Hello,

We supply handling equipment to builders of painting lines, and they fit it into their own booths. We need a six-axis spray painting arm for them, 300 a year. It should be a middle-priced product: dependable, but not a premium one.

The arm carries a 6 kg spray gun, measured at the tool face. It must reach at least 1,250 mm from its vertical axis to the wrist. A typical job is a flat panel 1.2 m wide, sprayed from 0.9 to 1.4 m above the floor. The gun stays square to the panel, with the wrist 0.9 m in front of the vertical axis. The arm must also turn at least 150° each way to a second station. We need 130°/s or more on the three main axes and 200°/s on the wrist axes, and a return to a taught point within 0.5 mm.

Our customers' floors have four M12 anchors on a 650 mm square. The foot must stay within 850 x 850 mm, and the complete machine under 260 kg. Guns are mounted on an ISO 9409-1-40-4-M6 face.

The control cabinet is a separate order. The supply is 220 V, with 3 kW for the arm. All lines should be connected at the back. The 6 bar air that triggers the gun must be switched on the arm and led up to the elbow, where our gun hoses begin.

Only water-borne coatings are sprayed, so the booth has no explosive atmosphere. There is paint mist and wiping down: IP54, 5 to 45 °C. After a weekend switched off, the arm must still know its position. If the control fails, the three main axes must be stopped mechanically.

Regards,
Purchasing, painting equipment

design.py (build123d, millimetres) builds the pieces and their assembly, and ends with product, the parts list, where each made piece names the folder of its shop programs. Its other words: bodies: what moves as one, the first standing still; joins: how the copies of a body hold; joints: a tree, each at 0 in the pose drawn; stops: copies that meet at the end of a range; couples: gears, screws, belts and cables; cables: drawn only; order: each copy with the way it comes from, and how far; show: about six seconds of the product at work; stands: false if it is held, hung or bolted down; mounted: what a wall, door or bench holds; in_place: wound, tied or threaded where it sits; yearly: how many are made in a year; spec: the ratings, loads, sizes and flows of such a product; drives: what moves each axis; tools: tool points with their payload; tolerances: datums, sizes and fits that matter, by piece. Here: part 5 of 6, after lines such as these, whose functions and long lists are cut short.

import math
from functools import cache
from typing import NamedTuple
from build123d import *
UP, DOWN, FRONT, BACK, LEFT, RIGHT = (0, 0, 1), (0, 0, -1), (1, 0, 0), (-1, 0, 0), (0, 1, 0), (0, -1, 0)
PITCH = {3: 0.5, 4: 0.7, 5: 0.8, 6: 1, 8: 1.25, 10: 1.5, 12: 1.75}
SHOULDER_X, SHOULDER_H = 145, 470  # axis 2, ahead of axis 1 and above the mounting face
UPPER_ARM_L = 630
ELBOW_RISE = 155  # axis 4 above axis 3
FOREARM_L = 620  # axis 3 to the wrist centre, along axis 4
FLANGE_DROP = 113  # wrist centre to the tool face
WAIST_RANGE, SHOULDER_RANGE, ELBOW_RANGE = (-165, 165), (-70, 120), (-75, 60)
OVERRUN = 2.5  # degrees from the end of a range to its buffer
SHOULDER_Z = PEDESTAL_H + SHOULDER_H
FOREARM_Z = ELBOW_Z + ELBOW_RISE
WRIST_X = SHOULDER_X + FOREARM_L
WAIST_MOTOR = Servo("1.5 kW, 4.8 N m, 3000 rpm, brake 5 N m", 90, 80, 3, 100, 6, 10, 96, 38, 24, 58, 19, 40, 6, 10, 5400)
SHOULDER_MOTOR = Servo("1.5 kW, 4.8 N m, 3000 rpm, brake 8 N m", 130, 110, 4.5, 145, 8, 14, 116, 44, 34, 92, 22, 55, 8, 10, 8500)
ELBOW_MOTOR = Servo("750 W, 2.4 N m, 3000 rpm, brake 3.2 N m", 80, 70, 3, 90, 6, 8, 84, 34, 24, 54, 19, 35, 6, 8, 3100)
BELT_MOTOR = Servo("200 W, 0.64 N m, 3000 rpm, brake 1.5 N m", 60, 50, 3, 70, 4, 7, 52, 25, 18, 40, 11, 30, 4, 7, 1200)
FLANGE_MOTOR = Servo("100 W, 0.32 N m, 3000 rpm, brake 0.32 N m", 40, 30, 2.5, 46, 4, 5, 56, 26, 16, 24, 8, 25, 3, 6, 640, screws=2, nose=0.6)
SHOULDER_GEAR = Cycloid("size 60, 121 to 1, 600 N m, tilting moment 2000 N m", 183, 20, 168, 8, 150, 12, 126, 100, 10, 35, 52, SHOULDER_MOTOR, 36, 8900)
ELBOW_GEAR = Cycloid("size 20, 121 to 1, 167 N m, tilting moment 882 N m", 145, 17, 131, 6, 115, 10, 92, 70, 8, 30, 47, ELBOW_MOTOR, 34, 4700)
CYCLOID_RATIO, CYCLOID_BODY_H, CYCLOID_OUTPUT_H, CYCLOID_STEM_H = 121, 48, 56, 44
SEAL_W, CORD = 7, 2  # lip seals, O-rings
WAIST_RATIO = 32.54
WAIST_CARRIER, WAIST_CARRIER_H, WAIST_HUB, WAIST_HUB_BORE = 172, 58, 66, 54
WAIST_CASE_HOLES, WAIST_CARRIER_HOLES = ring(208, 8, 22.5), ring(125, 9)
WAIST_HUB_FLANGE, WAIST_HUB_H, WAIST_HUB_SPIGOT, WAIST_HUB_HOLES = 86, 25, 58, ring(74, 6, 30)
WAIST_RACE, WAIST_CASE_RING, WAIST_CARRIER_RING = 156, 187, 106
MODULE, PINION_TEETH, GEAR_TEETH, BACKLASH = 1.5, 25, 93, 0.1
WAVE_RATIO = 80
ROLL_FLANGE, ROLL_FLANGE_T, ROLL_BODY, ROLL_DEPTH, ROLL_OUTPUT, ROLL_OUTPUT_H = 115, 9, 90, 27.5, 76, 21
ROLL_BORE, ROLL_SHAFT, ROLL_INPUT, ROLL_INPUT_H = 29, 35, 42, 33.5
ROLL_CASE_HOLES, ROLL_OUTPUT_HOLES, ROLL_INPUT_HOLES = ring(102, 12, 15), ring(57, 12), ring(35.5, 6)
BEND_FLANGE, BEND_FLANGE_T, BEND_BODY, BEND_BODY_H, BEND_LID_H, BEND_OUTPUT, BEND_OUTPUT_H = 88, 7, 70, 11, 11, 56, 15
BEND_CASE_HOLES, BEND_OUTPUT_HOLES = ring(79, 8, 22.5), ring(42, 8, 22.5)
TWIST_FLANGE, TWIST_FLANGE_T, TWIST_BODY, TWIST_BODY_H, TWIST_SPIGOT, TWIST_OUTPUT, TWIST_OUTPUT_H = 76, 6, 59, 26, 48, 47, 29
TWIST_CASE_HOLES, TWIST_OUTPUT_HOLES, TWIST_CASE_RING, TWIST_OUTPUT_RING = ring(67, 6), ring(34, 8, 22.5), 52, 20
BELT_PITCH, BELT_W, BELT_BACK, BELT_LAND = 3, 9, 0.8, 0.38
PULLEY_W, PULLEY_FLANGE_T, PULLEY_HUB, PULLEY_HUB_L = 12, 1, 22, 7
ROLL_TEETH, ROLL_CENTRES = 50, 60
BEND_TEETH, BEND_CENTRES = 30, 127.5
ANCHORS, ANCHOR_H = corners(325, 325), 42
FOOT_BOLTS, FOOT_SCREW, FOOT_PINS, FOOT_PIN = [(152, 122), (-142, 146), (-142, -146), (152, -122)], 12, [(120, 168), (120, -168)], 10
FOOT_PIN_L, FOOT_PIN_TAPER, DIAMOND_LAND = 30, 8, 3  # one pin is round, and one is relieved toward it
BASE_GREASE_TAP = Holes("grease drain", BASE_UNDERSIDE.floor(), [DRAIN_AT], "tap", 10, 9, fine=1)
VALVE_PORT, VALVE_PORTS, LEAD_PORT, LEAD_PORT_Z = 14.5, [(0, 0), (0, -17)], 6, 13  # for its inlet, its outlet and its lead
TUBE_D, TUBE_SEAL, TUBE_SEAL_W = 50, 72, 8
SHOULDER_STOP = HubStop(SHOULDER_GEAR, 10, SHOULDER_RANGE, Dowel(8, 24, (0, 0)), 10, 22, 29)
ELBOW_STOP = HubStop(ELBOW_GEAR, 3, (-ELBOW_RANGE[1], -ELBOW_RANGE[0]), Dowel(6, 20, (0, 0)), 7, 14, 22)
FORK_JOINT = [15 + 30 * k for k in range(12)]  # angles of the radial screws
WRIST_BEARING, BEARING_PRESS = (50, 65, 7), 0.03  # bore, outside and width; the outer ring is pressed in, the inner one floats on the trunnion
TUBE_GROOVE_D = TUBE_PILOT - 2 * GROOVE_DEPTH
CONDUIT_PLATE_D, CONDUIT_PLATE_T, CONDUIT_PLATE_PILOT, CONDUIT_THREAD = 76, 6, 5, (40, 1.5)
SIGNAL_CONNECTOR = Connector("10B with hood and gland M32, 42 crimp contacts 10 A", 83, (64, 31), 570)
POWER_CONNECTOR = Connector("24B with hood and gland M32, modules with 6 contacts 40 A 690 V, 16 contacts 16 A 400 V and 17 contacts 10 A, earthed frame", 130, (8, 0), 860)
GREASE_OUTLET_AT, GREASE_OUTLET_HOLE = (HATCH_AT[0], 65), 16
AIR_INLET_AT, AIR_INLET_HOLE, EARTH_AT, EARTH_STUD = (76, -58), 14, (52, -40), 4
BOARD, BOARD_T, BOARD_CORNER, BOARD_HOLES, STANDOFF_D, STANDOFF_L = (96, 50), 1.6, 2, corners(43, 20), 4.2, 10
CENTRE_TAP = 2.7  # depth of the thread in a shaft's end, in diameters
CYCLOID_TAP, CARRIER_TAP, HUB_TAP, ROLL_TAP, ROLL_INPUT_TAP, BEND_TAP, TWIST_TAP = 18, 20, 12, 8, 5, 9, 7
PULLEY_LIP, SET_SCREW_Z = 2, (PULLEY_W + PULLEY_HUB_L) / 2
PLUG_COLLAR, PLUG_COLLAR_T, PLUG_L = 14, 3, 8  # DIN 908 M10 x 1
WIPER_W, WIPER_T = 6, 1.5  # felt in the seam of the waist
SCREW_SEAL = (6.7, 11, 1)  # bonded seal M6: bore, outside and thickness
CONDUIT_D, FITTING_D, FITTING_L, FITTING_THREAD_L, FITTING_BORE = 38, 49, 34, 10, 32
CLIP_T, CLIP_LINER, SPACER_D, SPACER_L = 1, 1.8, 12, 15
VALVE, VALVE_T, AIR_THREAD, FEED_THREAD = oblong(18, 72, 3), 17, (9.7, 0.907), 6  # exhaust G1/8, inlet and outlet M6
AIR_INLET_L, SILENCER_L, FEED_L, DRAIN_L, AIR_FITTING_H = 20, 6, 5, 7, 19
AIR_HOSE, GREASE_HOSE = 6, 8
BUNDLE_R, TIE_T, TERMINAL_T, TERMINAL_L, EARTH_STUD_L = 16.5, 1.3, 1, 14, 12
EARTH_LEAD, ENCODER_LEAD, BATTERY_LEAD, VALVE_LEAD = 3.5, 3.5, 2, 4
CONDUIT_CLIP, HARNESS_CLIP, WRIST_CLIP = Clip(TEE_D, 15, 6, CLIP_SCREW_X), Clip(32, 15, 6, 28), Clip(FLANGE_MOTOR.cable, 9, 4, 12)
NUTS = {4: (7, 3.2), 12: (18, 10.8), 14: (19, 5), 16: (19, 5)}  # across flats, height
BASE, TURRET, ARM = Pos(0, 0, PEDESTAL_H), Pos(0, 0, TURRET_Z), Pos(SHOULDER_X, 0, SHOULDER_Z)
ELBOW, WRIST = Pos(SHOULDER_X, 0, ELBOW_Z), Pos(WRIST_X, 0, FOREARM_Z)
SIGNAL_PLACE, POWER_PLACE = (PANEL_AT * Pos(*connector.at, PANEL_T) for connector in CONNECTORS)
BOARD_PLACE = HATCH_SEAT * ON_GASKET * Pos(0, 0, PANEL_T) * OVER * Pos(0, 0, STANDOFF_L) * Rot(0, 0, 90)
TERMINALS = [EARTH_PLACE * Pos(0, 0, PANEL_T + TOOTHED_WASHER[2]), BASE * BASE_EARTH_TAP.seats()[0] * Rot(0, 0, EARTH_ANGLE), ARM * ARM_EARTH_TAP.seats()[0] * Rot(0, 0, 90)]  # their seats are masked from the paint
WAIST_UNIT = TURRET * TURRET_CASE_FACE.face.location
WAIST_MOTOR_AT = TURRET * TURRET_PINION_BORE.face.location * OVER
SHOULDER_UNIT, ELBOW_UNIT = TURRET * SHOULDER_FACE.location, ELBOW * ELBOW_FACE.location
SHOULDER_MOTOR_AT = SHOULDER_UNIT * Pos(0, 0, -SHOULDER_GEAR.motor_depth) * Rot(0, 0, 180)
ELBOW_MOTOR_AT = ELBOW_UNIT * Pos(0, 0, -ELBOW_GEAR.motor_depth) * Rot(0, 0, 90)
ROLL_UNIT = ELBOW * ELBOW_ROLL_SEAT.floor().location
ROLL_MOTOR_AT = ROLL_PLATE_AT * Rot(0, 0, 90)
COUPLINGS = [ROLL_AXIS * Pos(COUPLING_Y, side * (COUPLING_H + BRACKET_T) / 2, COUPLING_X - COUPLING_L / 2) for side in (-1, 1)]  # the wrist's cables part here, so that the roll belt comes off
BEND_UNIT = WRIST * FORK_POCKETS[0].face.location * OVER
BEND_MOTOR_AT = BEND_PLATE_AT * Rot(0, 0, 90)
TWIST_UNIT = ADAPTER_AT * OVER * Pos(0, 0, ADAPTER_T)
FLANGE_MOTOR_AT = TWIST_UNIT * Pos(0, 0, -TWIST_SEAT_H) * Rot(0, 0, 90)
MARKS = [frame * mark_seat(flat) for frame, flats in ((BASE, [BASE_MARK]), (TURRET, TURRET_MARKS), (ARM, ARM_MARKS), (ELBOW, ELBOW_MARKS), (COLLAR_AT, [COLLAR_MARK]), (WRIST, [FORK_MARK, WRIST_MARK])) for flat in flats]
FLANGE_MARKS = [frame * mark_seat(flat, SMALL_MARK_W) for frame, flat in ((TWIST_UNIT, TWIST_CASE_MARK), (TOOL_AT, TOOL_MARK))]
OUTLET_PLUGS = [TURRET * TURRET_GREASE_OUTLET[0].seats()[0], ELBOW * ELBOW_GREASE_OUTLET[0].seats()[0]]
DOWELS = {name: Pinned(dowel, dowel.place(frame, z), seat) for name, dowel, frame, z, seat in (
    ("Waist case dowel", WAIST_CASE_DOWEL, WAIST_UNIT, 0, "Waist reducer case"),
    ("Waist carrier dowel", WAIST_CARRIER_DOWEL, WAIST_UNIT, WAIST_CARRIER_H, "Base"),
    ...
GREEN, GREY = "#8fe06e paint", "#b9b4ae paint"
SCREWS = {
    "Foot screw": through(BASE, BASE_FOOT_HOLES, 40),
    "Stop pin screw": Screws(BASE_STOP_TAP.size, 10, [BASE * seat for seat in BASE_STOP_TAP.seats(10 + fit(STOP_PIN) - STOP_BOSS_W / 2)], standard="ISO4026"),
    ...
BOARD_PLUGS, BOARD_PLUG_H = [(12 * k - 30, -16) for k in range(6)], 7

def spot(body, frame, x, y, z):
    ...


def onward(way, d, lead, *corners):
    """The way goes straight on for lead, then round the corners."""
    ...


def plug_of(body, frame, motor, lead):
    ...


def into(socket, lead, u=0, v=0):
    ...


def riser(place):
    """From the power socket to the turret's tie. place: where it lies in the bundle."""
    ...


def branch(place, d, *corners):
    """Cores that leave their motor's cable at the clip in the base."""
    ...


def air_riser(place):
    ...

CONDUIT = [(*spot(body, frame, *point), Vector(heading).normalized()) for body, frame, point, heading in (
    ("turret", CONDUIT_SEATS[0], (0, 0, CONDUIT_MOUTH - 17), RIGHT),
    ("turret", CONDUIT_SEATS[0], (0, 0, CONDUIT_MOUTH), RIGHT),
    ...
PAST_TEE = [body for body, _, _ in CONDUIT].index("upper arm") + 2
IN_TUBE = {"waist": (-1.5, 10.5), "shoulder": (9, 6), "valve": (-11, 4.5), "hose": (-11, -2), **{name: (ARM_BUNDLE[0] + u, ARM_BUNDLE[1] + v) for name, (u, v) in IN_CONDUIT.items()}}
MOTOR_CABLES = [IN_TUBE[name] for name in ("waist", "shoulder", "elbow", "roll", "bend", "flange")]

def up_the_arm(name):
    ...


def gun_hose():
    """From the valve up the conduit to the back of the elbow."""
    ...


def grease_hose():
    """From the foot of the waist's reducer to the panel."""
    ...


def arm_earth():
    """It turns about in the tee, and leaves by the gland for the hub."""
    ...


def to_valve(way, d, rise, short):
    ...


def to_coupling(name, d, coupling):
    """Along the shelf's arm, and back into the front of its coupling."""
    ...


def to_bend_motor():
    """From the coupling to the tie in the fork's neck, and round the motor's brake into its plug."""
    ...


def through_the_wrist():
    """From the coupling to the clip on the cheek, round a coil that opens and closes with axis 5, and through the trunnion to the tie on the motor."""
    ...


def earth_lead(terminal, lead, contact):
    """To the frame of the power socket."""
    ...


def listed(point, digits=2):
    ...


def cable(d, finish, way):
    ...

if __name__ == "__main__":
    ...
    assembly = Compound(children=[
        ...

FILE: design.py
        DOWELS["Roll dowel"].place * DOWELS["Roll dowel"].piece(),  # Roll dowel-1
        DOWELS["Forearm dowel"].place * DOWELS["Forearm dowel"].piece(),  # Forearm dowel-1
        DOWELS["Bend dowel"].place * DOWELS["Bend dowel"].piece(),  # Bend dowel-1
        DOWELS["Twist dowel"].place * DOWELS["Twist dowel"].piece(),  # Twist dowel-1

        *[seat * SCREWS["Foot screw"].piece() for seat in SCREWS["Foot screw"].seats],  # Foot screw
        *[seat * SCREWS["Earth screw"].piece() for seat in SCREWS["Earth screw"].seats],  # Earth screw
        *[seat * SCREWS["Carrier screw"].piece() for seat in SCREWS["Carrier screw"].seats],  # Carrier screw
        *[seat * SCREWS["Centre tube screw"].piece() for seat in SCREWS["Centre tube screw"].seats],  # Centre tube screw
        *[seat * SCREWS["Panel screw"].piece() for seat in SCREWS["Panel screw"].seats],  # Panel screw
        *[seat * SCREWS["Socket screw"].piece() for seat in SCREWS["Socket screw"].seats],  # Socket screw
        *[seat * SCREWS["Board screw"].piece() for seat in SCREWS["Board screw"].seats],  # Board screw
        *[seat * SCREWS["Waist case screw"].piece() for seat in SCREWS["Waist case screw"].seats],  # Waist case screw
        *[seat * SCREWS["Centre gear screw"].piece() for seat in SCREWS["Centre gear screw"].seats],  # Centre gear screw
        *[seat * SCREWS["Pinion screw with thread lock"].piece() for seat in SCREWS["Pinion screw with thread lock"].seats],  # Pinion screw with thread lock
        *[seat * SCREWS["Waist motor screw"].piece() for seat in SCREWS["Waist motor screw"].seats],  # Waist motor screw
        *[seat * SCREWS["Bracket screw"].piece() for seat in SCREWS["Bracket screw"].seats],  # Bracket screw
        *[seat * SCREWS["Hood screw"].piece() for seat in SCREWS["Hood screw"].seats],  # Hood screw
        *[seat * SCREWS["Valve screw"].piece() for seat in SCREWS["Valve screw"].seats],  # Valve screw
        *[seat * SCREWS["Turret conduit screw"].piece() for seat in SCREWS["Turret conduit screw"].seats],  # Turret conduit screw
        *[seat * SCREWS["Shoulder case screw"].piece() for seat in SCREWS["Shoulder case screw"].seats],  # Shoulder case screw
        *[seat * SCREWS["Shoulder motor screw"].piece() for seat in SCREWS["Shoulder motor screw"].seats],  # Shoulder motor screw
        *[seat * SCREWS["Shoulder input screw"].piece() for seat in SCREWS["Shoulder input screw"].seats],  # Shoulder input screw
        *[seat * SCREWS["Shoulder cover screw"].piece() for seat in SCREWS["Shoulder cover screw"].seats],  # Shoulder cover screw
        *[seat * SCREWS["Shoulder output screw"].piece() for seat in SCREWS["Shoulder output screw"].seats],  # Shoulder output screw
        *[seat * SCREWS["Elbow output screw"].piece() for seat in SCREWS["Elbow output screw"].seats],  # Elbow output screw
        *[seat * SCREWS["Clip screw"].piece() for seat in SCREWS["Clip screw"].seats],  # Clip screw
        *[seat * SCREWS["Elbow case screw"].piece() for seat in SCREWS["Elbow case screw"].seats],  # Elbow case screw
        *[seat * SCREWS["Elbow motor screw"].piece() for seat in SCREWS["Elbow motor screw"].seats],  # Elbow motor screw
        *[seat * SCREWS["Elbow input screw"].piece() for seat in SCREWS["Elbow input screw"].seats],  # Elbow input screw
        *[seat * SCREWS["Elbow lid screw"].piece() for seat in SCREWS["Elbow lid screw"].seats],  # Elbow lid screw
        *[seat * SCREWS["Elbow cover screw"].piece() for seat in SCREWS["Elbow cover screw"].seats],  # Elbow cover screw
        *[seat * SCREWS["Elbow conduit screw"].piece() for seat in SCREWS["Elbow conduit screw"].seats],  # Elbow conduit screw
        *[seat * SCREWS["Roll case screw"].piece() for seat in SCREWS["Roll case screw"].seats],  # Roll case screw
        *[seat * SCREWS["Roll pulley screw"].piece() for seat in SCREWS["Roll pulley screw"].seats],  # Roll pulley screw
        *[seat * SCREWS["Roll motor screw"].piece() for seat in SCREWS["Roll motor screw"].seats],  # Roll motor screw
        *[seat * SCREWS["Roll set screw"].piece() for seat in SCREWS["Roll set screw"].seats],  # Roll set screw
        *[seat * SCREWS["Roll plate screw"].piece() for seat in SCREWS["Roll plate screw"].seats],  # Roll plate screw
        *[seat * SCREWS["Collar screw"].piece() for seat in SCREWS["Collar screw"].seats],  # Collar screw
        *[seat * SCREWS["Forearm screw"].piece() for seat in SCREWS["Forearm screw"].seats],  # Forearm screw
        *[seat * SCREWS["Fork screw"].piece() for seat in SCREWS["Fork screw"].seats],  # Fork screw
        *[seat * SCREWS["Bend case screw"].piece() for seat in SCREWS["Bend case screw"].seats],  # Bend case screw
        *[seat * SCREWS["Bend output screw"].piece() for seat in SCREWS["Bend output screw"].seats],  # Bend output screw
        *[seat * SCREWS["Bend motor screw"].piece() for seat in SCREWS["Bend motor screw"].seats],  # Bend motor screw
        *[seat * SCREWS["Bend set screw"].piece() for seat in SCREWS["Bend set screw"].seats],  # Bend set screw
        *[seat * SCREWS["Bend plate screw"].piece() for seat in SCREWS["Bend plate screw"].seats],  # Bend plate screw
        *[seat * SCREWS["Trunnion screw"].piece() for seat in SCREWS["Trunnion screw"].seats],  # Trunnion screw
        *[seat * SCREWS["Left cover screw"].piece() for seat in SCREWS["Left cover screw"].seats],  # Left cover screw
        *[seat * SCREWS["Right cover screw"].piece() for seat in SCREWS["Right cover screw"].seats],  # Right cover screw
        *[seat * SCREWS["Cap screw"].piece() for seat in SCREWS["Cap screw"].seats],  # Cap screw
        *[seat * SCREWS["Flange motor screw"].piece() for seat in SCREWS["Flange motor screw"].seats],  # Flange motor screw
        *[seat * SCREWS["Twist case screw"].piece() for seat in SCREWS["Twist case screw"].seats],  # Twist case screw
        *[seat * SCREWS["Wave generator screw"].piece() for seat in SCREWS["Wave generator screw"].seats],  # Wave generator screw
        *[seat * SCREWS["Tool flange screw"].piece() for seat in SCREWS["Tool flange screw"].seats],  # Tool flange screw
        *[seat * SCREWS["Arm earth screw"].piece() for seat in SCREWS["Arm earth screw"].seats],  # Arm earth screw
        *[seat * SCREWS["Harness clip screw"].piece() for seat in SCREWS["Harness clip screw"].seats],  # Harness clip screw
        *[seat * SCREWS["Wrist clip screw"].piece() for seat in SCREWS["Wrist clip screw"].seats],  # Wrist clip screw
        *[seat * SCREWS["Battery cover screw"].piece() for seat in SCREWS["Battery cover screw"].seats],  # Battery cover screw
        *[seat * SCREWS["Shoulder dog screw"].piece() for seat in SCREWS["Shoulder dog screw"].seats],  # Shoulder dog screw
        *[seat * SCREWS["Elbow dog screw"].piece() for seat in SCREWS["Elbow dog screw"].seats],  # Elbow dog screw
        *[seat * SCREWS["Shoulder buffer screw"].piece() for seat in SCREWS["Shoulder buffer screw"].seats],  # Shoulder buffer screw
        *[seat * SCREWS["Elbow buffer screw"].piece() for seat in SCREWS["Elbow buffer screw"].seats],  # Elbow buffer screw
        *[seat * SCREWS["Loom bracket screw"].piece() for seat in SCREWS["Loom bracket screw"].seats],  # Loom bracket screw
        *[seat * SCREWS["Forearm bracket screw"].piece() for seat in SCREWS["Forearm bracket screw"].seats],  # Forearm bracket screw
        *[seat * SCREWS["Roll jack screw"].piece() for seat in SCREWS["Roll jack screw"].seats],  # Roll jack screw
        *[seat * SCREWS["Stop pin screw"].piece() for seat in SCREWS["Stop pin screw"].seats],  # Stop pin screw
    ])


# ---------------------------------------------------------------- The product

IRON, CAST_ALUMINIUM, ALUMINIUM, STEEL, GEAR_STEEL = "ductile iron", "aluminium A356", "aluminium 6061-T6", "mild steel S235", "case-hardening steel 16MnCr5"
SOFT_ALUMINIUM = "aluminium 1050-H14"
# The aluminium castings are heat treated to T6 before they are machined; their processes leave that out
MOTOR_SHARES = {"stator": (0.58, "dark grey paint"), "rotor": (0.18, "bright steel"), "brake": (0.17, "blackened steel"), "encoder": (0.068, "#b0281e plastic"), "plug": (0.002, "black plastic")}
COPIES = {"Column half": 2, "Gusset": 4, "Shoulder buffer": 2, "Elbow buffer": 2, "Wrist cable plug": 2, "Board standoff": 4, "Fork gasket": 2, "Fork cover": 2,
          **dict.fromkeys(("Anchor stud", "Anchor washer", "Anchor nut", "Roll plate washer", "Bend plate washer"), 4),
          **dict.fromkeys(("Waist main bearing", "Shoulder main bearing", "Elbow main bearing", "Shoulder dog dowel", "Elbow dog dowel"), 2), **{name: len(screws.seats) for name, screws in SCREWS.items()}}


def copies(names):
    """All copies of the pieces in a list with commas; a name with its number stands for that copy."""
    return [copy for name in names.split(", ") for copy in ([name] if name[-1].isdigit() else [f"{name}-{k + 1}" for k in range(COPIES.get(name, 1))])]


def made(material, finish, names):
    return {name: {"folder": name.lower().replace(" ", "_"), "material": material, "finish": finish} for name in names.split(", ")}


def bought(name, material, finish, grams, threads=(), **more):
    return {"bought": name, "material": material, "finish": finish, "grams": round(grams, 1), **({"threads": list(threads)} if threads else {}), **more}


def threads(points, d, start, end, pitch=0, male=False):
    return [{"male": male, "d": d, "pitch": pitch or PITCH[d], "from": [round(u, 3), round(v, 3), start], "to": [round(u, 3), round(v, 3), end]} for u, v in points]


def motor_pieces(axis, motor):
    name = f"AC servo motor {motor.size} frame, 220 V, {motor.rating} 24 V, 17-bit multi-turn absolute encoder, keyed shaft, oil seal"
    centre = threads([(0, 0)], motor.end_screw(), motor.shaft_l, motor.shaft_l - CENTRE_TAP * motor.end_screw())
    return {f"{axis} motor {part}": bought(name, "plastic" if "plastic" in finish else "steel", finish, share * motor.grams, centre * (part == "rotor")) for part, (share, finish) in MOTOR_SHARES.items()}


def unit(name, grams, **parts):
    """The parts of a reducer: each with its share of the mass, its threads and its finish."""
    return {part.replace("_", " "): bought(name, "alloy steel", finish[0] if finish else "grey steel", share * grams, taps) for part, (share, taps, *finish) in parts.items()}


def cycloid_pieces(axis, gear):
    parts = {"reducer_case": (0.36, ()), "reducer_output": (0.54, threads(gear.output_holes(), gear.out_screw, CYCLOID_OUTPUT_H, CYCLOID_OUTPUT_H - CYCLOID_TAP), "bright steel"),
             "reducer_input_gear": (0.04, (), "blackened steel"), "main_bearing": (0.03, (), "ground steel")}
    return {**unit(f"cycloidal reducer {gear.rating}, with angular contact main bearings", gear.grams, **{f"{axis}_{part}": entry for part, entry in parts.items()}),
            f"{axis} case O-ring": o_ring(gear.case_ring()), f"{axis} output O-ring": o_ring(gear.output_ring()), f"{axis} lip seal": lip_seal(gear.hub, gear.seal, SEAL_W),
            f"{axis} input seal": bought("bonded seal M6, {:g} x {:g} x {:g}, nitrile".format(*SCREW_SEAL), "zinc steel", "zinc steel", 0.3)}


def o_ring(bore):
    return {"bought": f"ORING {bore:g}x{CORD}", "material": "rubber NBR"}


def lip_seal(shaft, outside, width):
    return bought(f"rotary shaft seal {shaft} x {outside} x {width}, type A, nbr", "rubber", "black rubber", 0.45 * outside)


def belt(teeth, centres):
    length = 2 * centres + teeth * BELT_PITCH
    return bought(f"timing belt HTD 3M, 3 mm pitch, {BELT_W} wide, endless, {length:g} long", "rubber", "black rubber", 0.02 * length, flexible=True)


def pulley(teeth, bore, grams, hub=True):
    set_screw = {"male": False, "d": 4, "pitch": PITCH[4], "from": [0, PULLEY_HUB / 2, SET_SCREW_Z], "to": [0, bore / 2, SET_SCREW_Z]}
    return bought(f"timing pulley HTD 3M, {teeth} teeth, {BELT_W} mm belt, bore {bore}", "aluminium 6061", "aluminium", grams, [set_screw] * hub)


def motor_case(axis):
    return ", ".join(f"{axis} motor {part}" for part in MOTOR_SHARES if part != "rotor")


def put(names, way=UP, travel=300):
    return {"put": [names] if names[0] == "@" else copies(names), "from": listed(way, 4), "travel": travel}


def out_of(place):
    return Plane(place).z_dir


def drive(name, travel=300):
    """A set of screws that go in side by side."""
    return put(name, out_of(SCREWS[name].seats[0]), travel)


def one_by_one(name, places, numbers, travel=60):
    return [put(f"{name}-{k}", out_of(places[k - 1]), travel) for k in numbers]


def group(name, *steps):
    return {"group": name, "steps": list(steps)}


def put_motor(axis, way=UP):
    return put(f"{motor_case(axis)}, {axis} motor rotor", way, 320)


def cycloid_steps(axis):
    """The input gear is keyed to its motor at the bench, and passes the lip seal from the dry side."""
    return [put(f"{axis} lip seal", RIGHT),
            group(f"{axis} reducer", put(f"{axis} reducer case, {axis} reducer output, {axis} main bearing"), put(f"{axis} case O-ring, {axis} case dowel", LEFT), put(f"{axis} output O-ring, {axis} output dowel, {axis} dog dowel", RIGHT)),
            put(f"@{axis} reducer", RIGHT), drive(f"{axis} case screw"), put(f"{axis} stop dog", RIGHT), drive(f"{axis} dog screw"),
            group(f"{axis} motor", put_motor(axis), put(f"{axis} reducer input gear", RIGHT), put(f"{axis} input seal", RIGHT), drive(f"{axis} input screw")),
            put(f"@{axis} motor", LEFT, 320), drive(f"{axis} motor screw")]


def cover_steps(gasket, cover, screws):
    way = out_of(SCREWS[screws].seats[0])
    return [put(gasket, way), put(cover, way), drive(screws)]


def hinge(name, fixed, moves, place, axis, *limits):
    return {"name": name, "type": "hinge", "on": fixed, "moves": moves, "at": listed(place.position, 3), "axis": list(axis), **({"range": list(limits)} if limits else {})}


def geared(follows, joint, ratio, *between):
    return {"follows": follows, "drive": joint, "ratio": ratio, "between": [f"{name}-1" for name in between], "unit": True}


def driven(joint, axis, rated, peak, speed):
    return {"joint": joint, "by": [f"{axis} motor stator-1", f"{axis} motor rotor-1"], "rated": rated, "peak": peak, "speed": speed, "brake": True}


def air(inlet, start, outlet, end):
    """A passage of the air that triggers the gun; hoses join the panel's, the valve's and the elbow's."""
    return {"of": "air", "bar": 6, "in": listed((inlet * Pos(0, 0, start)).position), "out": listed((outlet * Pos(0, 0, end)).position), "bore": 2.5}


def clip_pieces(name, clip, grams):
    sold = f"P-clip DIN 3016, {clip.d} mm, band {clip.width} wide, rubber-lined steel, M{clip.screw}"
    return {f"{name} clip band": bought(sold, "zinc steel", "zinc steel", 0.8 * grams), f"{name} clip liner": bought(sold, "rubber", "black rubber", 0.2 * grams)}


def connector_pieces(name, connector):
    sold = f"heavy-duty connector {connector.rating}"
    return {f"{name} socket": bought(sold, "aluminium", "#4a4d50 paint", 0.42 * (connector.grams - 70)), f"{name} plug": bought(sold, "aluminium", "#4a4d50 paint", 0.58 * (connector.grams - 70)),
            f"{name} gland": bought(sold, "brass", "nickel", 70)}


def bulkhead_pieces(name, thread, hose, grams):
    sold = f"push-in bulkhead fitting M{thread}x1 for hose {hose}, with nut"
    return {name: bought(sold, "brass", "nickel", grams, threads([(0, 0)], thread, 0, -AIR_INLET_L, 1, True)), f"{name} nut": bought(sold, "brass", "nickel", 6, threads([(0, 0)], thread, 0, NUTS[thread][1], 1))}


def bored(*seats, pins=(), position=0.1, datum=None, far=(), far_position=0.05, fine=(), pin_position=0.03):
    """Seats (bore, step) that locate a reducer, a motor or a bearing, and the holes of dowels.
    datum: the seat whose face and pilot they are measured from; far: those of them that lie a long way from it; fine: those held to H6."""
    features = [{"at": listed(bore.floor(k).offset(2).origin), "d": bore.steps[k][0], "size": "H6" if bore in fine else "H7", "ra": 1.6,
                 **({} if bore is datum else {"position": far_position if bore in far else position})} for bore, k in seats]
    features += [{"at": listed(holes.face.from_local_coords((u, v, -2))), "d": holes.size, "size": "H7", "position": far_position if holes in far else pin_position} for holes in pins for u, v in holes.at]
    datums = [listed(datum.face.from_local_coords((0, datum.steps[0][0] / 2 + out, -depth))) for out, depth in ((5, 0), (0, 2))] if datum else []
    return {"general": "ISO 2768-mK", "features": features, **({"datums": datums} if datums else {})}


def buffered(joint, limits, striker, *buffers):
    return [{"joint": joint, "at": end + way * OVERRUN, "between": [striker, buffer]} for end, way, buffer in zip(limits, (-1, 1), buffers)]


def spray(y, z, seconds, steady=True):
    """The pose that holds the flange upright and square to a panel ahead, with the wrist centre at y and z."""
    waist, reach, rise = math.atan2(y, SPRAY_X), math.hypot(SPRAY_X, y) - SHOULDER_X, z - SHOULDER_Z
    span, forearm = math.hypot(reach, rise), math.hypot(FOREARM_L, ELBOW_RISE)
    shoulder = math.atan2(reach, rise) - math.acos((UPPER_ARM_L**2 + span**2 - forearm**2) / (2 * UPPER_ARM_L * span))
    dip = math.atan2(ELBOW_RISE, FOREARM_L) - math.atan2(rise - UPPER_ARM_L * math.cos(shoulder), reach - UPPER_ARM_L * math.sin(shoulder))
    roll, lift = math.atan2(math.sin(waist), math.cos(waist) * math.sin(dip)), math.acos(math.cos(waist) * math.cos(dip))
    twist = math.atan2(-math.sin(roll) * math.cos(dip), math.sin(lift) * math.sin(dip) + math.cos(lift) * math.cos(roll) * math.cos(dip))
    angles = map(math.degrees, (waist, shoulder, dip - shoulder, roll, -math.pi / 2 - lift, twist))
    return {"move": dict(zip(AXES, listed(angles, 1))), "seconds": seconds, "steady": steady}


AXES = ("waist", "shoulder", "elbow", "roll", "bend", "twist")
SPRAY_X, STROKE, STROKE_LEVELS = 900, [-600, -300, 0, 300, 600], (1400, 1150, 900)
RASTER = [(y, z) for k, z in enumerate(STROKE_LEVELS) for y in STROKE[::(-1) ** k]]
BEARING = "thin section bearing {} x {} x {}, radial, sealed, 6.1 kN".format(*WRIST_BEARING)
WELDS = [("Floor plate-1", "Column half-1"), ("Floor plate-1", "Column half-2"), ("Column half-1", "Column half-2"), ("Top plate-1", "Column half-1"), ("Top plate-1", "Column half-2"),
         *[(f"Gusset-{k}", other) for k, half in enumerate((1, 2, 2, 1), 1) for other in ("Floor plate-1", f"Column half-{half}")]]
PRESSED = [("Foot dowel", "Top plate"), ("Foot diamond pin", "Top plate"), ("Stop buffer", "Stop pin"), ("Board standoff", "Battery cover"), ("Earth stud", "Connector panel"), ("Waist lip seal", "Turret"), ("Shoulder lip seal", "Turret"),
           ("Elbow lip seal", "Elbow housing"), ("Cable sleeve", "Collar"), ("Wrist bearing outer ring", "Wrist body"), ("Grease outlet stopper", "Grease outlet"), *[(name, pin.seat) for name, pin in DOWELS.items()],
           ("Shoulder dog dowel", "Shoulder reducer case"), ("Elbow dog dowel", "Elbow reducer case")]
ELBOW_TIES = "Port cable tie, Coupling cable tie, Sleeve cable tie"
MARKED = ("Base", "Turret", "Turret", "Upper arm", "Upper arm", "Elbow housing", "Elbow housing", "Collar", "Fork", "Wrist body")

product = {
    "name": "Six-axis spray painting arm",
    "yearly": 300,
    "pieces": {
        **made(STEEL, GREY, "Floor plate, Column half, Gusset, Top plate"),
        **made(IRON, GREEN, "Base, Turret"),
        **made(CAST_ALUMINIUM, GREEN, "Hood, Shoulder cover, Upper arm, Elbow housing, Elbow lid, Forearm tube, Fork, Fork cover, Wrist body"),
        **made(ALUMINIUM, GREEN, "Elbow cover, Collar, Wrist cap, Conduit plate, Motor adapter"),
        **made(GEAR_STEEL, "grey steel", "Centre gear, Pinion"),
        **made("steel C45", "blackened steel", "Centre tube, Trunnion, Tool flange"),
        **made(STEEL, "zinc steel", "Pinion washer, Roll motor plate, Bend motor plate, Harness bracket, Loom bracket, Forearm bracket"),
        **made(STEEL, GREEN, "Connector panel, Battery cover"),
        **made("structural steel S355", "blackened steel", "Stop pin, Shoulder stop dog, Elbow stop dog"),
        **made("rubber NBR", "black rubber", "Stop buffer"),  # 90 Shore A
        **made(SOFT_ALUMINIUM, "aluminium", "Shoulder buffer, Elbow buffer"),
        **made("acetal (POM)", "white plastic", "Cable sleeve"),
        **made("stainless steel 304", "stainless steel", "Zero mark, Flange zero mark"),
        **made("rubber NBR", "black rubber", "Panel gasket, Battery gasket, Hood gasket, Shoulder gasket, Lid gasket, Elbow gasket, Fork gasket, Cap gasket, Conduit gasket, Valve gasket"),
        **made("FR4", "green plastic", "Battery board"),
        # The flanges of the motors that face grease are set with liquid gasket, which isn't drawn
        **motor_pieces("Waist", WAIST_MOTOR), **motor_pieces("Shoulder", SHOULDER_MOTOR), **motor_pieces("Elbow", ELBOW_MOTOR),
        **motor_pieces("Roll", BELT_MOTOR), **motor_pieces("Bend", BELT_MOTOR), **motor_pieces("Flange", FLANGE_MOTOR),
        **unit(f"hollow cycloidal reducer size 50, {WAIST_RATIO} to 1, 490 N m, tilting moment 1764 N m, with angular contact main bearings", 14600,
               Waist_reducer_case=(0.34, ()), Waist_reducer_carrier=(0.54, threads(WAIST_CARRIER_HOLES, 10, WAIST_CARRIER_H, WAIST_CARRIER_H - CARRIER_TAP), "bright steel"),
               Waist_reducer_input_hub=(0.06, threads(WAIST_HUB_HOLES, 5, -WAIST_HUB_H, HUB_TAP - WAIST_HUB_H), "blackened steel"), Waist_main_bearing=(0.03, (), "ground steel")),
        **cycloid_pieces("Shoulder", SHOULDER_GEAR), **cycloid_pieces("Elbow", ELBOW_GEAR),
        **unit(f"strain wave reducer, hollow unit 25, {WAVE_RATIO} to 1, 63 N m, bore {ROLL_BORE}, with crossed roller bearing", 2050, Roll_reducer_case=(0.7, ()),
               Roll_reducer_output=(0.2, threads(ROLL_OUTPUT_HOLES, 4, ROLL_OUTPUT_H, ROLL_OUTPUT_H - ROLL_TAP), "bright steel"),
               Roll_reducer_input=(0.1, threads(ROLL_INPUT_HOLES, 3, -ROLL_INPUT_H, ROLL_INPUT_TAP - ROLL_INPUT_H), "bright steel")),
        **unit(f"strain wave reducer, flat unit 20 with input shaft, {WAVE_RATIO} to 1, 34 N m, with crossed roller bearing", 850, Bend_reducer_case=(0.5, ()),
               Bend_reducer_output=(0.3, threads(BEND_OUTPUT_HOLES, 4, BEND_OUTPUT_H, BEND_OUTPUT_H - BEND_TAP), "bright steel"), Bend_reducer_input=(0.2, (), "bright steel")),
        **unit(f"strain wave reducer, flat unit 17, {WAVE_RATIO} to 1, 22 N m, with crossed roller bearing", 560, Twist_reducer_case=(0.57, (), GREEN),
               Twist_reducer_output=(0.29, threads(TWIST_OUTPUT_HOLES, 3, TWIST_OUTPUT_H, TWIST_OUTPUT_H - TWIST_TAP), "bright steel"), Twist_wave_generator=(0.14, (), "bright steel")),
        "Roll belt": belt(ROLL_TEETH, ROLL_CENTRES), "Bend belt": belt(BEND_TEETH, BEND_CENTRES),
        "Roll hollow pulley": pulley(ROLL_TEETH, ROLL_BORE, 33, hub=False), "Roll motor pulley": pulley(ROLL_TEETH, BELT_MOTOR.shaft_d, 56), "Bend pulley": pulley(BEND_TEETH, BELT_MOTOR.shaft_d, 22),
        "Wrist bearing inner ring": bought(BEARING, "bearing steel", "ground steel", 24), "Wrist bearing outer ring": bought(BEARING, "bearing steel", "ground steel", 27),
        "Waist lip seal": lip_seal(TUBE_D, TUBE_SEAL, TUBE_SEAL_W),
        "Waist case O-ring": o_ring(WAIST_CASE_RING), "Waist carrier O-ring": o_ring(WAIST_CARRIER_RING), "Centre tube O-ring": o_ring(TUBE_GROOVE_D),
        "Twist case O-ring": o_ring(TWIST_CASE_RING), "Twist output O-ring": o_ring(TWIST_OUTPUT_RING),
        "Waist wiper": bought(f"self-adhesive wool felt strip {WIPER_W} x {WIPER_T}", "felt", "dark grey felt", 3),
        "Grease plug": bought("screw plug DIN908 M10x1 with sealing ring, hexagon socket 5", "steel", "zinc steel", 7, threads([(0, 0)], 10, 0, -PLUG_L, 1, True)),
        "Grease outlet plug": bought("taper screw plug DIN906 M10x1, hexagon socket 5", "steel", "zinc steel", 4, threads([(0, 0)], 10, 0, -PLUG_L, 1, True)),
        "Drain fitting": bought(f"push-in fitting M10x1 for hose {GREASE_HOSE}", "brass", "nickel", 20, threads([(0, 0)], BASE_GREASE_TAP.size, 0, -DRAIN_L, 1, True)),
        **bulkhead_pieces("Grease outlet", GREASE_OUTLET_HOLE, GREASE_HOSE, 40), "Grease outlet stopper": bought("blanking plug for a push-in fitting", "PA6", "black plastic", 1.7),
        "Conduit fitting": bought(f"fitting M40x1.5 for corrugated conduit {CONDUIT_D}, polyamide", "PA6", "black plastic", 45, threads([(0, 0)], CONDUIT_THREAD[0], 0, -FITTING_THREAD_L, CONDUIT_THREAD[1], True)),
        **clip_pieces("Conduit", CONDUIT_CLIP, 25), **clip_pieces("Harness", HARNESS_CLIP, 23), **clip_pieces("Wrist", WRIST_CLIP, 4),
        "Clip spacer": bought(f"aluminium round spacer M6 x {SPACER_L}, plain, outside {SPACER_D}", "aluminium", "aluminium", 3.2),
        "Gun valve": bought("pneumatic solenoid valve 3/2, inlet and outlet M6, exhaust G1/8, 24 V DC 3 W, closed at rest", "aluminium", "black plastic", 110,
                            threads([(0, 0)], AIR_THREAD[0], VALVE_T, VALVE_T - SILENCER_L - 1, AIR_THREAD[1]) + threads(VALVE_PORTS, FEED_THREAD, 0, FEED_L + 2)),
        **dict.fromkeys(("Valve inlet", "Valve outlet"), bought(f"push-in fitting M6 for hose {AIR_HOSE}", "brass", "nickel", 11, threads([(0, 0)], FEED_THREAD, 0, -FEED_L, male=True))),
        "Valve silencer": bought("pneumatic silencer G1/8, sintered bronze", "brass", "brass", 12, threads([(0, 0)], AIR_THREAD[0], 0, -SILENCER_L, AIR_THREAD[1], True)),
        **bulkhead_pieces("Air inlet", AIR_INLET_HOLE, AIR_HOSE, 28), **bulkhead_pieces("Air outlet", AIR_INLET_HOLE, AIR_HOSE, 28),
        **connector_pieces("Connector", SIGNAL_CONNECTOR), **connector_pieces("Power", POWER_CONNECTOR),
        "Wrist cable plug": bought("wire-to-wire plug and socket, keyed and latched, 14 poles, pitch 4.2, 9 A 600 V", "PA6 V0", "white plastic", 14),
        **dict.fromkeys(("Cable tie", "Forearm cable tie", "Wrist cable tie", *ELBOW_TIES.split(", ")), bought("cable tie 200 x 4.8", "PA6", "black plastic", 1.5, flexible=True)),
        "Conduit tee": bought(f"sealed branch coupler for corrugated conduit {CONDUIT_D}, with gland for cable 3 to 6.5, polyamide, IP66", "PA6", "black plastic", 32),
        "Earth washer": bought("toothed lock washer DIN6798 A 4.3", "spring steel", "zinc steel", 0.1),
        "Earth terminal": bought("ring terminal M4 for 2.5 mm2", "copper", "tin", 1), "Earth stud": {"bought": f"STUD M{EARTH_STUD}x{EARTH_STUD_L}"}, "Earth nut": {"bought": f"ISO4032 M{EARTH_STUD}"},
        "Board standoff": {"bought": f"STANDOFF M3x{STANDOFF_L}"}, **{name: {"bought": f"ISO2338 {pin.dowel.d}x{pin.dowel.length}"} for name, pin in DOWELS.items() if not pin.dowel.land},
        **{name: bought(f"diamond locating pin {pin.dowel.d} m6 x {pin.dowel.length}, ground", "hardened steel", "ground steel", 5) for name, pin in DOWELS.items() if pin.dowel.land},
        **{name: bought(f"{head} locating pin {FOOT_PIN} m6 x {FOOT_PIN_L}, ground, tapered tip", "hardened steel", "ground steel", 15) for name, head in (("Foot dowel", "round"), ("Foot diamond pin", "diamond"))},
        **{f"{axis} dog dowel": bought(f"hardened dowel pin {stop.dowel.d} m6 x {stop.dowel.length}, steel, ISO 8734", "hardened steel", "ground steel", grams)
           for axis, stop, grams in (("Shoulder", SHOULDER_STOP, 9.4), ("Elbow", ELBOW_STOP, 4.4))},
        "Anchor stud": {"bought": f"ROD M12x{ANCHOR_H}"}, "Anchor washer": {"bought": "ISO7089 M12"}, "Anchor nut": {"bought": "ISO4032 M12"},  # the studs are anchors that go 110 into the concrete, and end at the floor here
        "Roll plate washer": {"bought": "ISO7089 M4"}, "Bend plate washer": {"bought": "ISO7089 M4"},
        **{name: {"bought": f"{s.standard} M{s.d}x{s.length}", "finish": s.finish} for name, s in SCREWS.items()},
    },
    "bodies": {
        "base": copies("Floor plate, Base, Waist reducer carrier"),
        "turret": copies(f"Turret, Waist reducer case, Waist main bearing, Waist case O-ring, Waist case screw, Waist lip seal, {motor_case('Waist')}, Waist motor screw, Harness bracket, "
                         "Waist case dowel, Shoulder case dowel, Shoulder stop dog, Shoulder dog dowel, Shoulder dog screw, Grease outlet plug-1, Valve outlet, "
                         "Cable tie, Bracket screw, Grease plug-1, Grease plug-2, Hood gasket, Hood, Hood screw, Valve gasket, Gun valve, Valve inlet, Conduit gasket-1, Valve silencer, Valve screw, Conduit plate-1, Conduit fitting-1, "
                         f"Turret conduit screw, Shoulder reducer case, Shoulder main bearing, Shoulder case O-ring, Shoulder case screw, Shoulder lip seal, {motor_case('Shoulder')}, "
                         "Shoulder motor screw, Shoulder gasket, Shoulder cover, Shoulder cover screw, Zero mark-2, Zero mark-3"),
        "centre gear": copies("Waist reducer input hub, Centre gear, Centre gear screw"),
        "waist rotor": copies("Waist motor rotor, Pinion, Pinion washer, Pinion screw with thread lock"),
        "shoulder rotor": copies("Shoulder motor rotor, Shoulder reducer input gear, Shoulder input seal, Shoulder input screw"),
        "upper arm": copies("Upper arm, Shoulder reducer output, Shoulder output O-ring, Shoulder output screw, Elbow reducer output, Elbow output O-ring, Elbow output screw, "
                            "Shoulder output dowel, Elbow output dowel, Shoulder buffer, Elbow buffer, Shoulder buffer screw, Elbow buffer screw, Earth terminal-3, Arm earth screw, Conduit tee, "
                            "Clip spacer-1, Conduit clip band, Conduit clip liner, Clip screw, Grease plug-3, Grease plug-4, Zero mark-4, Zero mark-5"),
        "elbow": copies(f"Elbow housing, Elbow reducer case, Elbow main bearing, Elbow case O-ring, Elbow case screw, Elbow lip seal, {motor_case('Elbow')}, Elbow motor screw, Lid gasket, "
                        "Elbow lid, Elbow lid screw, Elbow gasket, Elbow cover, Elbow cover screw, Conduit gasket-2, Conduit plate-2, Conduit fitting-2, Elbow conduit screw, Roll reducer case, Roll case screw, "
                        "Elbow case dowel, Elbow stop dog, Elbow dog dowel, Elbow dog screw, Grease outlet plug-2, Air outlet, Air outlet nut, Roll jack screw, Wrist cable plug, "
                        f"Loom bracket, Loom bracket screw, {ELBOW_TIES}, {motor_case('Roll')}, Roll motor plate, Roll motor screw, Roll plate washer, Roll plate screw, Roll belt, Zero mark-6, Zero mark-7"),
        "elbow rotor": copies("Elbow motor rotor, Elbow reducer input gear, Elbow input seal, Elbow input screw"),
        "roll input": copies("Roll reducer input, Roll hollow pulley, Roll pulley screw"),
        "roll rotor": copies("Roll motor rotor, Roll motor pulley, Roll set screw"),
        "forearm": copies("Roll reducer output, Collar, Collar screw, Cable sleeve, Forearm tube, Forearm screw, Fork, Fork screw, Fork gasket, Fork cover, Left cover screw, Right cover screw, "
                          f"Bend reducer case, Bend case screw, {motor_case('Bend')}, Bend motor plate, Bend motor screw, Bend plate washer, Bend plate screw, Bend belt, "
                          "Forearm bracket, Forearm bracket screw, Forearm cable tie, Roll dowel, Forearm dowel, Wrist clip band, Wrist clip liner, Wrist clip screw, Trunnion, Trunnion screw, Wrist bearing inner ring, Zero mark-8, Zero mark-9"),
        "bend input": copies("Bend reducer input, Bend pulley-2, Bend set screw-2"),
        "bend rotor": copies("Bend motor rotor, Bend pulley-1, Bend set screw-1"),
        "wrist": copies("Wrist body, Bend reducer output, Bend dowel, Wrist cable tie, Bend output screw, Wrist bearing outer ring, Cap gasket, Wrist cap, Cap screw, Motor adapter, "
                        f"{motor_case('Flange')}, Flange motor screw, Twist reducer case, Twist case O-ring, Twist case screw, Zero mark-10, Flange zero mark-1"),
        "flange rotor": copies("Flange motor rotor, Twist wave generator, Wave generator screw"),
        "flange": copies("Twist reducer output, Twist output O-ring, Twist dowel, Tool flange, Tool flange screw, Flange zero mark-2"),
    },
    "joins": [*[[a, b, "weld"] for a, b in WELDS], *[[copy, f"{seat}-1", "press"] for name, seat in PRESSED for copy in copies(name)],
              *[[f"Zero mark-{k}", f"{link}-1", "glue"] for k, link in enumerate(MARKED, 1)], ["Waist wiper-1", "Base-1", "glue"],
              ["Flange zero mark-1", "Twist reducer case-1", "glue"], ["Flange zero mark-2", "Tool flange-1", "glue"],
              ["Cable tie-1", "Harness bracket-1", "tie"], ["Wrist cable tie-1", "Flange motor brake-1", "tie"], ["Forearm cable tie-1", "Forearm bracket-1", "tie"],
              *[[tie, "Loom bracket-1", "tie"] for tie in copies(ELBOW_TIES)], *[["Coupling cable tie-1", plug, "tie"] for plug in copies("Wrist cable plug")],
              ["Conduit tee-1", "Conduit clip liner-1", "clamp"]],
    # The three main axes have buffers just past their ranges; the controller holds all axes to their ranges and keeps the fork off the pedestal.
    "stops": [*buffered("waist", WAIST_RANGE, "Turret-1", "Stop buffer-1", "Stop buffer-1"), *buffered("shoulder", SHOULDER_RANGE, "Shoulder stop dog-1", "Shoulder buffer-1", "Shoulder buffer-2"),
              *buffered("elbow", ELBOW_RANGE, "Elbow stop dog-1", "Elbow buffer-2", "Elbow buffer-1")],
    "joints": [
        hinge("waist", "base", "turret", WAIST_UNIT, UP, *WAIST_RANGE),
        hinge("shoulder", "turret", "upper arm", SHOULDER_UNIT, LEFT, *SHOULDER_RANGE),
        hinge("elbow", "upper arm", "elbow", ELBOW_UNIT, LEFT, *ELBOW_RANGE),
        hinge("roll", "elbow", "forearm", ROLL_UNIT, FRONT, -150, 150),
        hinge("bend", "forearm", "wrist", WRIST, LEFT, -210, 30),  # 120 degrees each way from straight
        hinge("twist", "wrist", "flange", TWIST_UNIT, DOWN, -360, 360),
        hinge("centre gear", "turret", "centre gear", WAIST_UNIT, UP),
        hinge("waist rotor", "turret", "waist rotor", WAIST_MOTOR_AT, UP),
        hinge("shoulder rotor", "turret", "shoulder rotor", SHOULDER_MOTOR_AT, LEFT),
        hinge("elbow rotor", "elbow", "elbow rotor", ELBOW_MOTOR_AT, LEFT),
        hinge("roll input", "elbow", "roll input", ROLL_UNIT, FRONT),
        hinge("roll rotor", "elbow", "roll rotor", ROLL_MOTOR_AT, FRONT),
        hinge("bend input", "forearm", "bend input", BEND_UNIT, LEFT),
        hinge("bend rotor", "forearm", "bend rotor", BEND_MOTOR_AT, LEFT),
        hinge("flange rotor", "wrist", "flange rotor", FLANGE_MOTOR_AT, DOWN),
    ],
    "couples": [
        geared("centre gear", "waist", -WAIST_RATIO, "Waist reducer input hub", "Waist reducer carrier"),
        {"follows": "waist rotor", "drive": "centre gear", "ratio": -GEAR_TEETH / PINION_TEETH, "between": ["Pinion-1", "Centre gear-1"]},
        geared("shoulder rotor", "shoulder", CYCLOID_RATIO, "Shoulder reducer input gear", "Shoulder reducer output"),
        geared("elbow rotor", "elbow", -CYCLOID_RATIO, "Elbow reducer input gear", "Elbow reducer output"),
        geared("roll input", "roll", -WAVE_RATIO, "Roll reducer input", "Roll reducer output"),
        {"follows": "roll rotor", "drive": "roll input", "between": ["Roll motor pulley-1", "Roll hollow pulley-1"], "belt": "Roll belt-1"},
        geared("bend input", "bend", -WAVE_RATIO, "Bend reducer input", "Bend reducer output"),
        {"follows": "bend rotor", "drive": "bend input", "between": ["Bend pulley-1", "Bend pulley-2"], "belt": "Bend belt-1"},
        geared("flange rotor", "twist", -WAVE_RATIO, "Twist wave generator", "Twist reducer output"),
    ],
    "drives": [driven("waist", "Waist", 460, 1200, 148), driven("shoulder", "Shoulder", 490, 1450, 148), driven("elbow", "Elbow", 167, 412, 148),
               driven("roll", "Roll", 38, 115, 222), driven("bend", "Bend", 34, 74, 222), driven("twist", "Flange", 19, 43, 222)],
    "tools": [{"on": "Tool flange-1", "at": [WRIST_X, 0, FOREARM_Z - FLANGE_DROP], "payload_kg": 6}],

    # The cabinet stands apart and is left out. It holds the six drives, the supplies and the two-channel stop relay, which takes the torque off all drives and drops all brakes.
    # Each drive guards its motor against overload; the 24 V outputs are fused.
    # Power socket: phases 220 V of drives 1 and 2 on its six 40 A contacts, those of drives 3 to 6 on twelve 16 A contacts; six brakes and the gun valve, 24 V, 4 A, on fourteen 10 A contacts.
    # Connector socket: six encoders, 5 V, 1 A; each has 5 V, 0 V, a data pair and its screen, 30 of the 42 contacts.
    # Earth: from the power socket's frame to the base's screw, the panel's stud and the upper arm's screw, and by each motor's earth core to its link. The gun is earthed along its own hoses.
    # In the arm: 3.6 V from the battery board's lithium cell, 0.6 mA, keeps the six encoders counting while the supply is off.
    # Each motor's cable is a loom of loose ETFE cores for 600 V in a braided sleeve: phases and earth as below, and pairs of 0.15 mm2 (0.9 across) for brake, 5 V, battery and, screened, data.
    # From their couplings on, the looms of drives 5 and 6 are of torsion-grade robot wire, fine-stranded and with a spiral screen, rated +/-360 degrees a metre.
    # The couplings of drives 5 and 6 in the elbow: poles 1 to 3 phases, 4 earth, 5 and 6 brake, 7 free, 8 and 9 battery, 10 and 11 5 V, 12 and 13 data, 14 its screen.
    # At the clip in the base, each loom's encoder pairs branch off to the connector socket and its battery pair to the board.
    #   drive 1, waist, 8.5 A, 25 A peak: 2.5 mm2, 10 mm, centre tube      drive 2, shoulder, 8.5 A, 25 A peak: 2.5 mm2, 10 mm, centre tube and neck
    #   drive 3, elbow, 4.5 A, 14 A peak: 1 mm2, 8 mm, conduit             drive 4, roll, 1.6 A, 5 A peak: 0.5 mm2, 7 mm, conduit
    #   drive 5, bend, 1.6 A, 5 A peak: 0.5 mm2, 7 mm, conduit and sleeve  drive 6, flange, 1 A, 3 A peak: 0.3 mm2, 6 mm, conduit, sleeve and trunnion
    # Output 1 of the cabinet switches the gun valve by the 4 mm lead. Its air comes from the panel and goes up the conduit to the outlet on the elbow, where the gun's hoses begin.
    "cables": [
        *[cable(CONDUIT_D, "black plastic", way) for way in (CONDUIT[:PAST_TEE], CONDUIT[PAST_TEE:])],
        cable(WAIST_MOTOR.cable, "orange rubber", onward(riser(IN_TUBE["waist"]), WAIST_MOTOR.cable, 45, spot("turret", TURRET, 20, -62, 150), *plug_of("turret", WAIST_MOTOR_AT, WAIST_MOTOR, 42))),
        cable(SHOULDER_MOTOR.cable, "orange rubber", onward(riser(IN_TUBE["shoulder"]), SHOULDER_MOTOR.cable, 68, spot("turret", TURRET, 84, 40, 116), *plug_of("turret", SHOULDER_MOTOR_AT, SHOULDER_MOTOR, 90))),
        cable(ELBOW_MOTOR.cable, "orange rubber", onward(up_the_arm("elbow"), ELBOW_MOTOR.cable, 13, spot("elbow", ELBOW, 11, -28, 134), spot("elbow", ELBOW, -68, -24, 135), spot("elbow", ELBOW, -59, 10, 36), *plug_of("elbow", ELBOW_MOTOR_AT, ELBOW_MOTOR, 33))),
        cable(BELT_MOTOR.cable, "orange rubber", onward(up_the_arm("roll"), BELT_MOTOR.cable, 23, *plug_of("elbow", ROLL_MOTOR_AT, BELT_MOTOR, 26))),
        *[cable(motor.cable, "orange rubber", to_coupling(name, motor.cable, coupling)) for name, motor, coupling in zip(("bend", "flange"), (BELT_MOTOR, FLANGE_MOTOR), COUPLINGS)],
        cable(BELT_MOTOR.cable, "orange rubber", to_bend_motor()),
        cable(FLANGE_MOTOR.cable, "orange rubber", through_the_wrist()),
        cable(VALVE_LEAD, "grey rubber", to_valve(riser(IN_TUBE["valve"]), VALVE_LEAD, LEAD_PORT_Z, 0)),
        cable(AIR_HOSE, "blue plastic", to_valve(air_riser(IN_TUBE["hose"]), AIR_HOSE, 0, AIR_FITTING_H)),
        cable(AIR_HOSE, "blue plastic", gun_hose()),
        cable(GREASE_HOSE, "white plastic", grease_hose()),
        *[cable(EARTH_LEAD, "yellow rubber", way) for way in (earth_lead(TERMINALS[0], 38, -48), earth_lead(TERMINALS[1], 42, 48), arm_earth())],
        *[cable(ENCODER_LEAD, "grey rubber", branch(place, ENCODER_LEAD, *into(SIGNAL_PLACE, 45, 0, 6 * k - 15))) for k, place in enumerate(MOTOR_CABLES)],
        *[cable(BATTERY_LEAD, "red rubber", branch(place, BATTERY_LEAD, spot("base", BASE, -105, -85, 35), spot("base", BASE, -200, -90, 35), *[spot("base", BOARD_PLACE, *plug, BOARD_T + BOARD_PLUG_H + lead) for lead in (30, 0)]))
          for place, plug in zip(MOTOR_CABLES, BOARD_PLUGS)],  # with a loop that lets the board come out
    ],
    "order": [
        put("Floor plate"), put("Column half-1"), put("Column half-2", travel=450), *[put(f"Gusset-{k}", travel=450) for k in range(1, 5)], put("Top plate"),
        put("Anchor stud"), put("Anchor washer"), put("Anchor nut"), put("Foot dowel, Foot diamond pin"),
        group("waist reducer", put("Waist reducer case, Waist reducer carrier, Waist reducer input hub, Waist main bearing"), put("Centre gear"), drive("Centre gear screw"),
              put("Waist case O-ring, Waist case dowel"), put("Waist carrier O-ring", DOWN)),
        group("turret", put("Turret"), put("Waist lip seal", DOWN), put("@waist reducer", DOWN), drive("Waist case screw")),
        group("centre tube", put("Centre tube"), put("Centre tube O-ring")),
        group("base", put("Base"), put("Waist carrier dowel"), put("Stop pin"), drive("Stop pin screw"), put("Stop buffer"), put("Waist wiper"), put("Drain fitting", DOWN), put("Earth terminal-2", DOWN), drive("Earth screw"),
              put("@turret"), drive("Carrier screw"), put("@centre tube", DOWN), drive("Centre tube screw"),
              put("Clip spacer-2", DOWN), put("Harness clip band, Harness clip liner", DOWN), drive("Harness clip screw")),
        put("@base"), drive("Foot screw"),
        put("Harness bracket"), drive("Bracket screw"), put("Grease plug-1, Grease plug-2"),
        group("waist motor", put_motor("Waist"), put("Pinion", DOWN), put("Pinion washer", DOWN), drive("Pinion screw with thread lock")),
        put("@waist motor", travel=400), drive("Waist motor screw"),
        *cycloid_steps("Shoulder"),
        group("upper arm", put("Upper arm"), put("Shoulder buffer, Elbow buffer", LEFT), drive("Shoulder buffer screw"), drive("Elbow buffer screw")),
        put("@upper arm", RIGHT), drive("Shoulder output screw"), put("Earth terminal-3", RIGHT), drive("Arm earth screw"),
        group("roll motor", put_motor("Roll"), put("Roll motor plate", FRONT), drive("Roll motor screw"), put("Roll motor pulley", FRONT), drive("Roll set screw")),
        group("collar", put("Collar"), put("Roll dowel", BACK), put("Cable sleeve", BACK), put("Forearm dowel", FRONT)),
        group("elbow", put("Elbow housing"), *cycloid_steps("Elbow"), put("Roll reducer case, Roll reducer output, Roll reducer input", FRONT), drive("Roll case screw"),
              put("Roll hollow pulley", BACK), drive("Roll pulley screw"), {"put": copies("Roll belt"), "in_place": "wound"},
              {"put": ["@roll motor"], "path": [[0, 0, 6], [-15, 0, 0], [0, 0, 37], [-250, 0, 0]]},
              put("Roll plate washer", BACK), drive("Roll plate screw"), drive("Roll jack screw"), put("@collar", FRONT), drive("Collar screw")),
        put("@elbow", LEFT), drive("Elbow output screw"),
        put("Forearm tube", FRONT), drive("Forearm screw"),
        group("flange motor", put("Motor adapter"), put_motor("Flange"), drive("Flange motor screw")),
        group("twist reducer", put("Twist reducer case, Twist reducer output, Twist wave generator"), put("Twist case O-ring"), put("Twist output O-ring, Twist dowel", DOWN)),
        group("wrist", put("Wrist body"), put("Bend dowel", LEFT), put("Wrist bearing outer ring, Wrist bearing inner ring", RIGHT)),
        group("bend motor", put_motor("Bend"), put("Bend motor plate", LEFT), drive("Bend motor screw"), put("Bend pulley-1", LEFT), *one_by_one("Bend set screw", SCREWS["Bend set screw"].seats, [1])),
        # The wrist's looms are tied to their bracket at the bench and go in with the fork; their contacts are clicked into the couplings once they have passed the sleeve.
        group("wrist looms", put("Forearm bracket"), {"put": copies("Forearm cable tie"), "in_place": "tied"}),
        group("fork", put("Fork"), put("@wrist", FRONT), put("Bend reducer case, Bend reducer output, Bend reducer input", LEFT), drive("Bend case screw"), drive("Bend output screw"),
              put("Trunnion", RIGHT), drive("Trunnion screw"), put("Bend pulley-2", LEFT), *one_by_one("Bend set screw", SCREWS["Bend set screw"].seats, [2]), put("@bend motor", LEFT),
              {"put": copies("Bend belt"), "in_place": "wound"}, put("Bend plate washer", LEFT), drive("Bend plate screw"),
              put("@flange motor", DOWN), put("@twist reducer", DOWN), drive("Twist case screw"), drive("Wave generator screw"),
              put("Tool flange", DOWN), drive("Tool flange screw"), put("@wrist looms", BACK), drive("Forearm bracket screw")),
        put("@fork", FRONT), *one_by_one("Fork screw", SCREWS["Fork screw"].seats, range(1, len(FORK_JOINT) + 1)),
        put("Wrist clip band, Wrist clip liner", RIGHT), drive("Wrist clip screw"), *one_by_one("Grease outlet plug", OUTLET_PLUGS, (1, 2)),
        {"put": copies("Loom bracket"), "path": [[0, 27, -2], [-250, 0, 0]]}, drive("Loom bracket screw"),
        *[{"put": [plug], "path": [[0, 4, 0], [-250, 0, 0]]} for plug in copies("Wrist cable plug")], {"put": copies(ELBOW_TIES), "in_place": "tied"},
        group("conduit tee", put("Conduit tee"), put("Conduit clip band, Conduit clip liner")),
        put("Grease plug-3, Grease plug-4", RIGHT), put("Clip spacer-1", RIGHT), put("@conduit tee", RIGHT), drive("Clip screw"),
        put("Conduit gasket-1, Conduit gasket-2", RIGHT), put("Conduit plate-1, Conduit plate-2", RIGHT), drive("Turret conduit screw"), drive("Elbow conduit screw"), put("Conduit fitting-1, Conduit fitting-2", RIGHT),
        group("valve", put("Gun valve"), put("Valve inlet, Valve outlet", LEFT), put("Valve silencer", RIGHT)), *cover_steps("Valve gasket", "@valve", "Valve screw"),
        {"put": copies("Cable tie, Wrist cable tie"), "in_place": "tied"},
        group("panel", put("Connector panel"), put("Earth stud", BACK), put("Earth washer", FRONT), put("Earth terminal-1", FRONT), put("Earth nut", FRONT), put("Air inlet, Grease outlet", BACK),
              put("Air inlet nut, Grease outlet nut", FRONT), put("Grease outlet stopper", BACK), put("Connector socket, Power socket", BACK), drive("Socket screw")),
        group("battery cover", put("Battery cover"), put("Board standoff", BACK), put("Battery board", FRONT), drive("Board screw")),
        group("elbow cover", put("Elbow cover"), put("Air outlet", BACK), put("Air outlet nut", FRONT)),
        *cover_steps("Panel gasket", "@panel", "Panel screw"), *cover_steps("Battery gasket", "@battery cover", "Battery cover screw"),
        put("Connector plug, Power plug", BACK), put("Connector gland, Power gland", BACK),
        *cover_steps("Hood gasket", "Hood", "Hood screw"), *cover_steps("Shoulder gasket", "Shoulder cover", "Shoulder cover screw"),
        *cover_steps("Lid gasket", "Elbow lid", "Elbow lid screw"), *cover_steps("Elbow gasket", "@elbow cover", "Elbow cover screw"),
        *cover_steps("Fork gasket-1", "Fork cover-1", "Left cover screw"), *cover_steps("Fork gasket-2", "Fork cover-2", "Right cover screw"), *cover_steps("Cap gasket", "Wrist cap", "Cap screw"),
        *one_by_one("Zero mark", MARKS, range(1, len(MARKS) + 1)), *one_by_one("Flange zero mark", FLANGE_MARKS, (1, 2)),
    ],
    "show": [spray(*RASTER[0], 1.2, False), *[spray(*point, 0.3) for point in RASTER[1:]], {"move": dict.fromkeys(AXES, 0), "seconds": 1.3}],
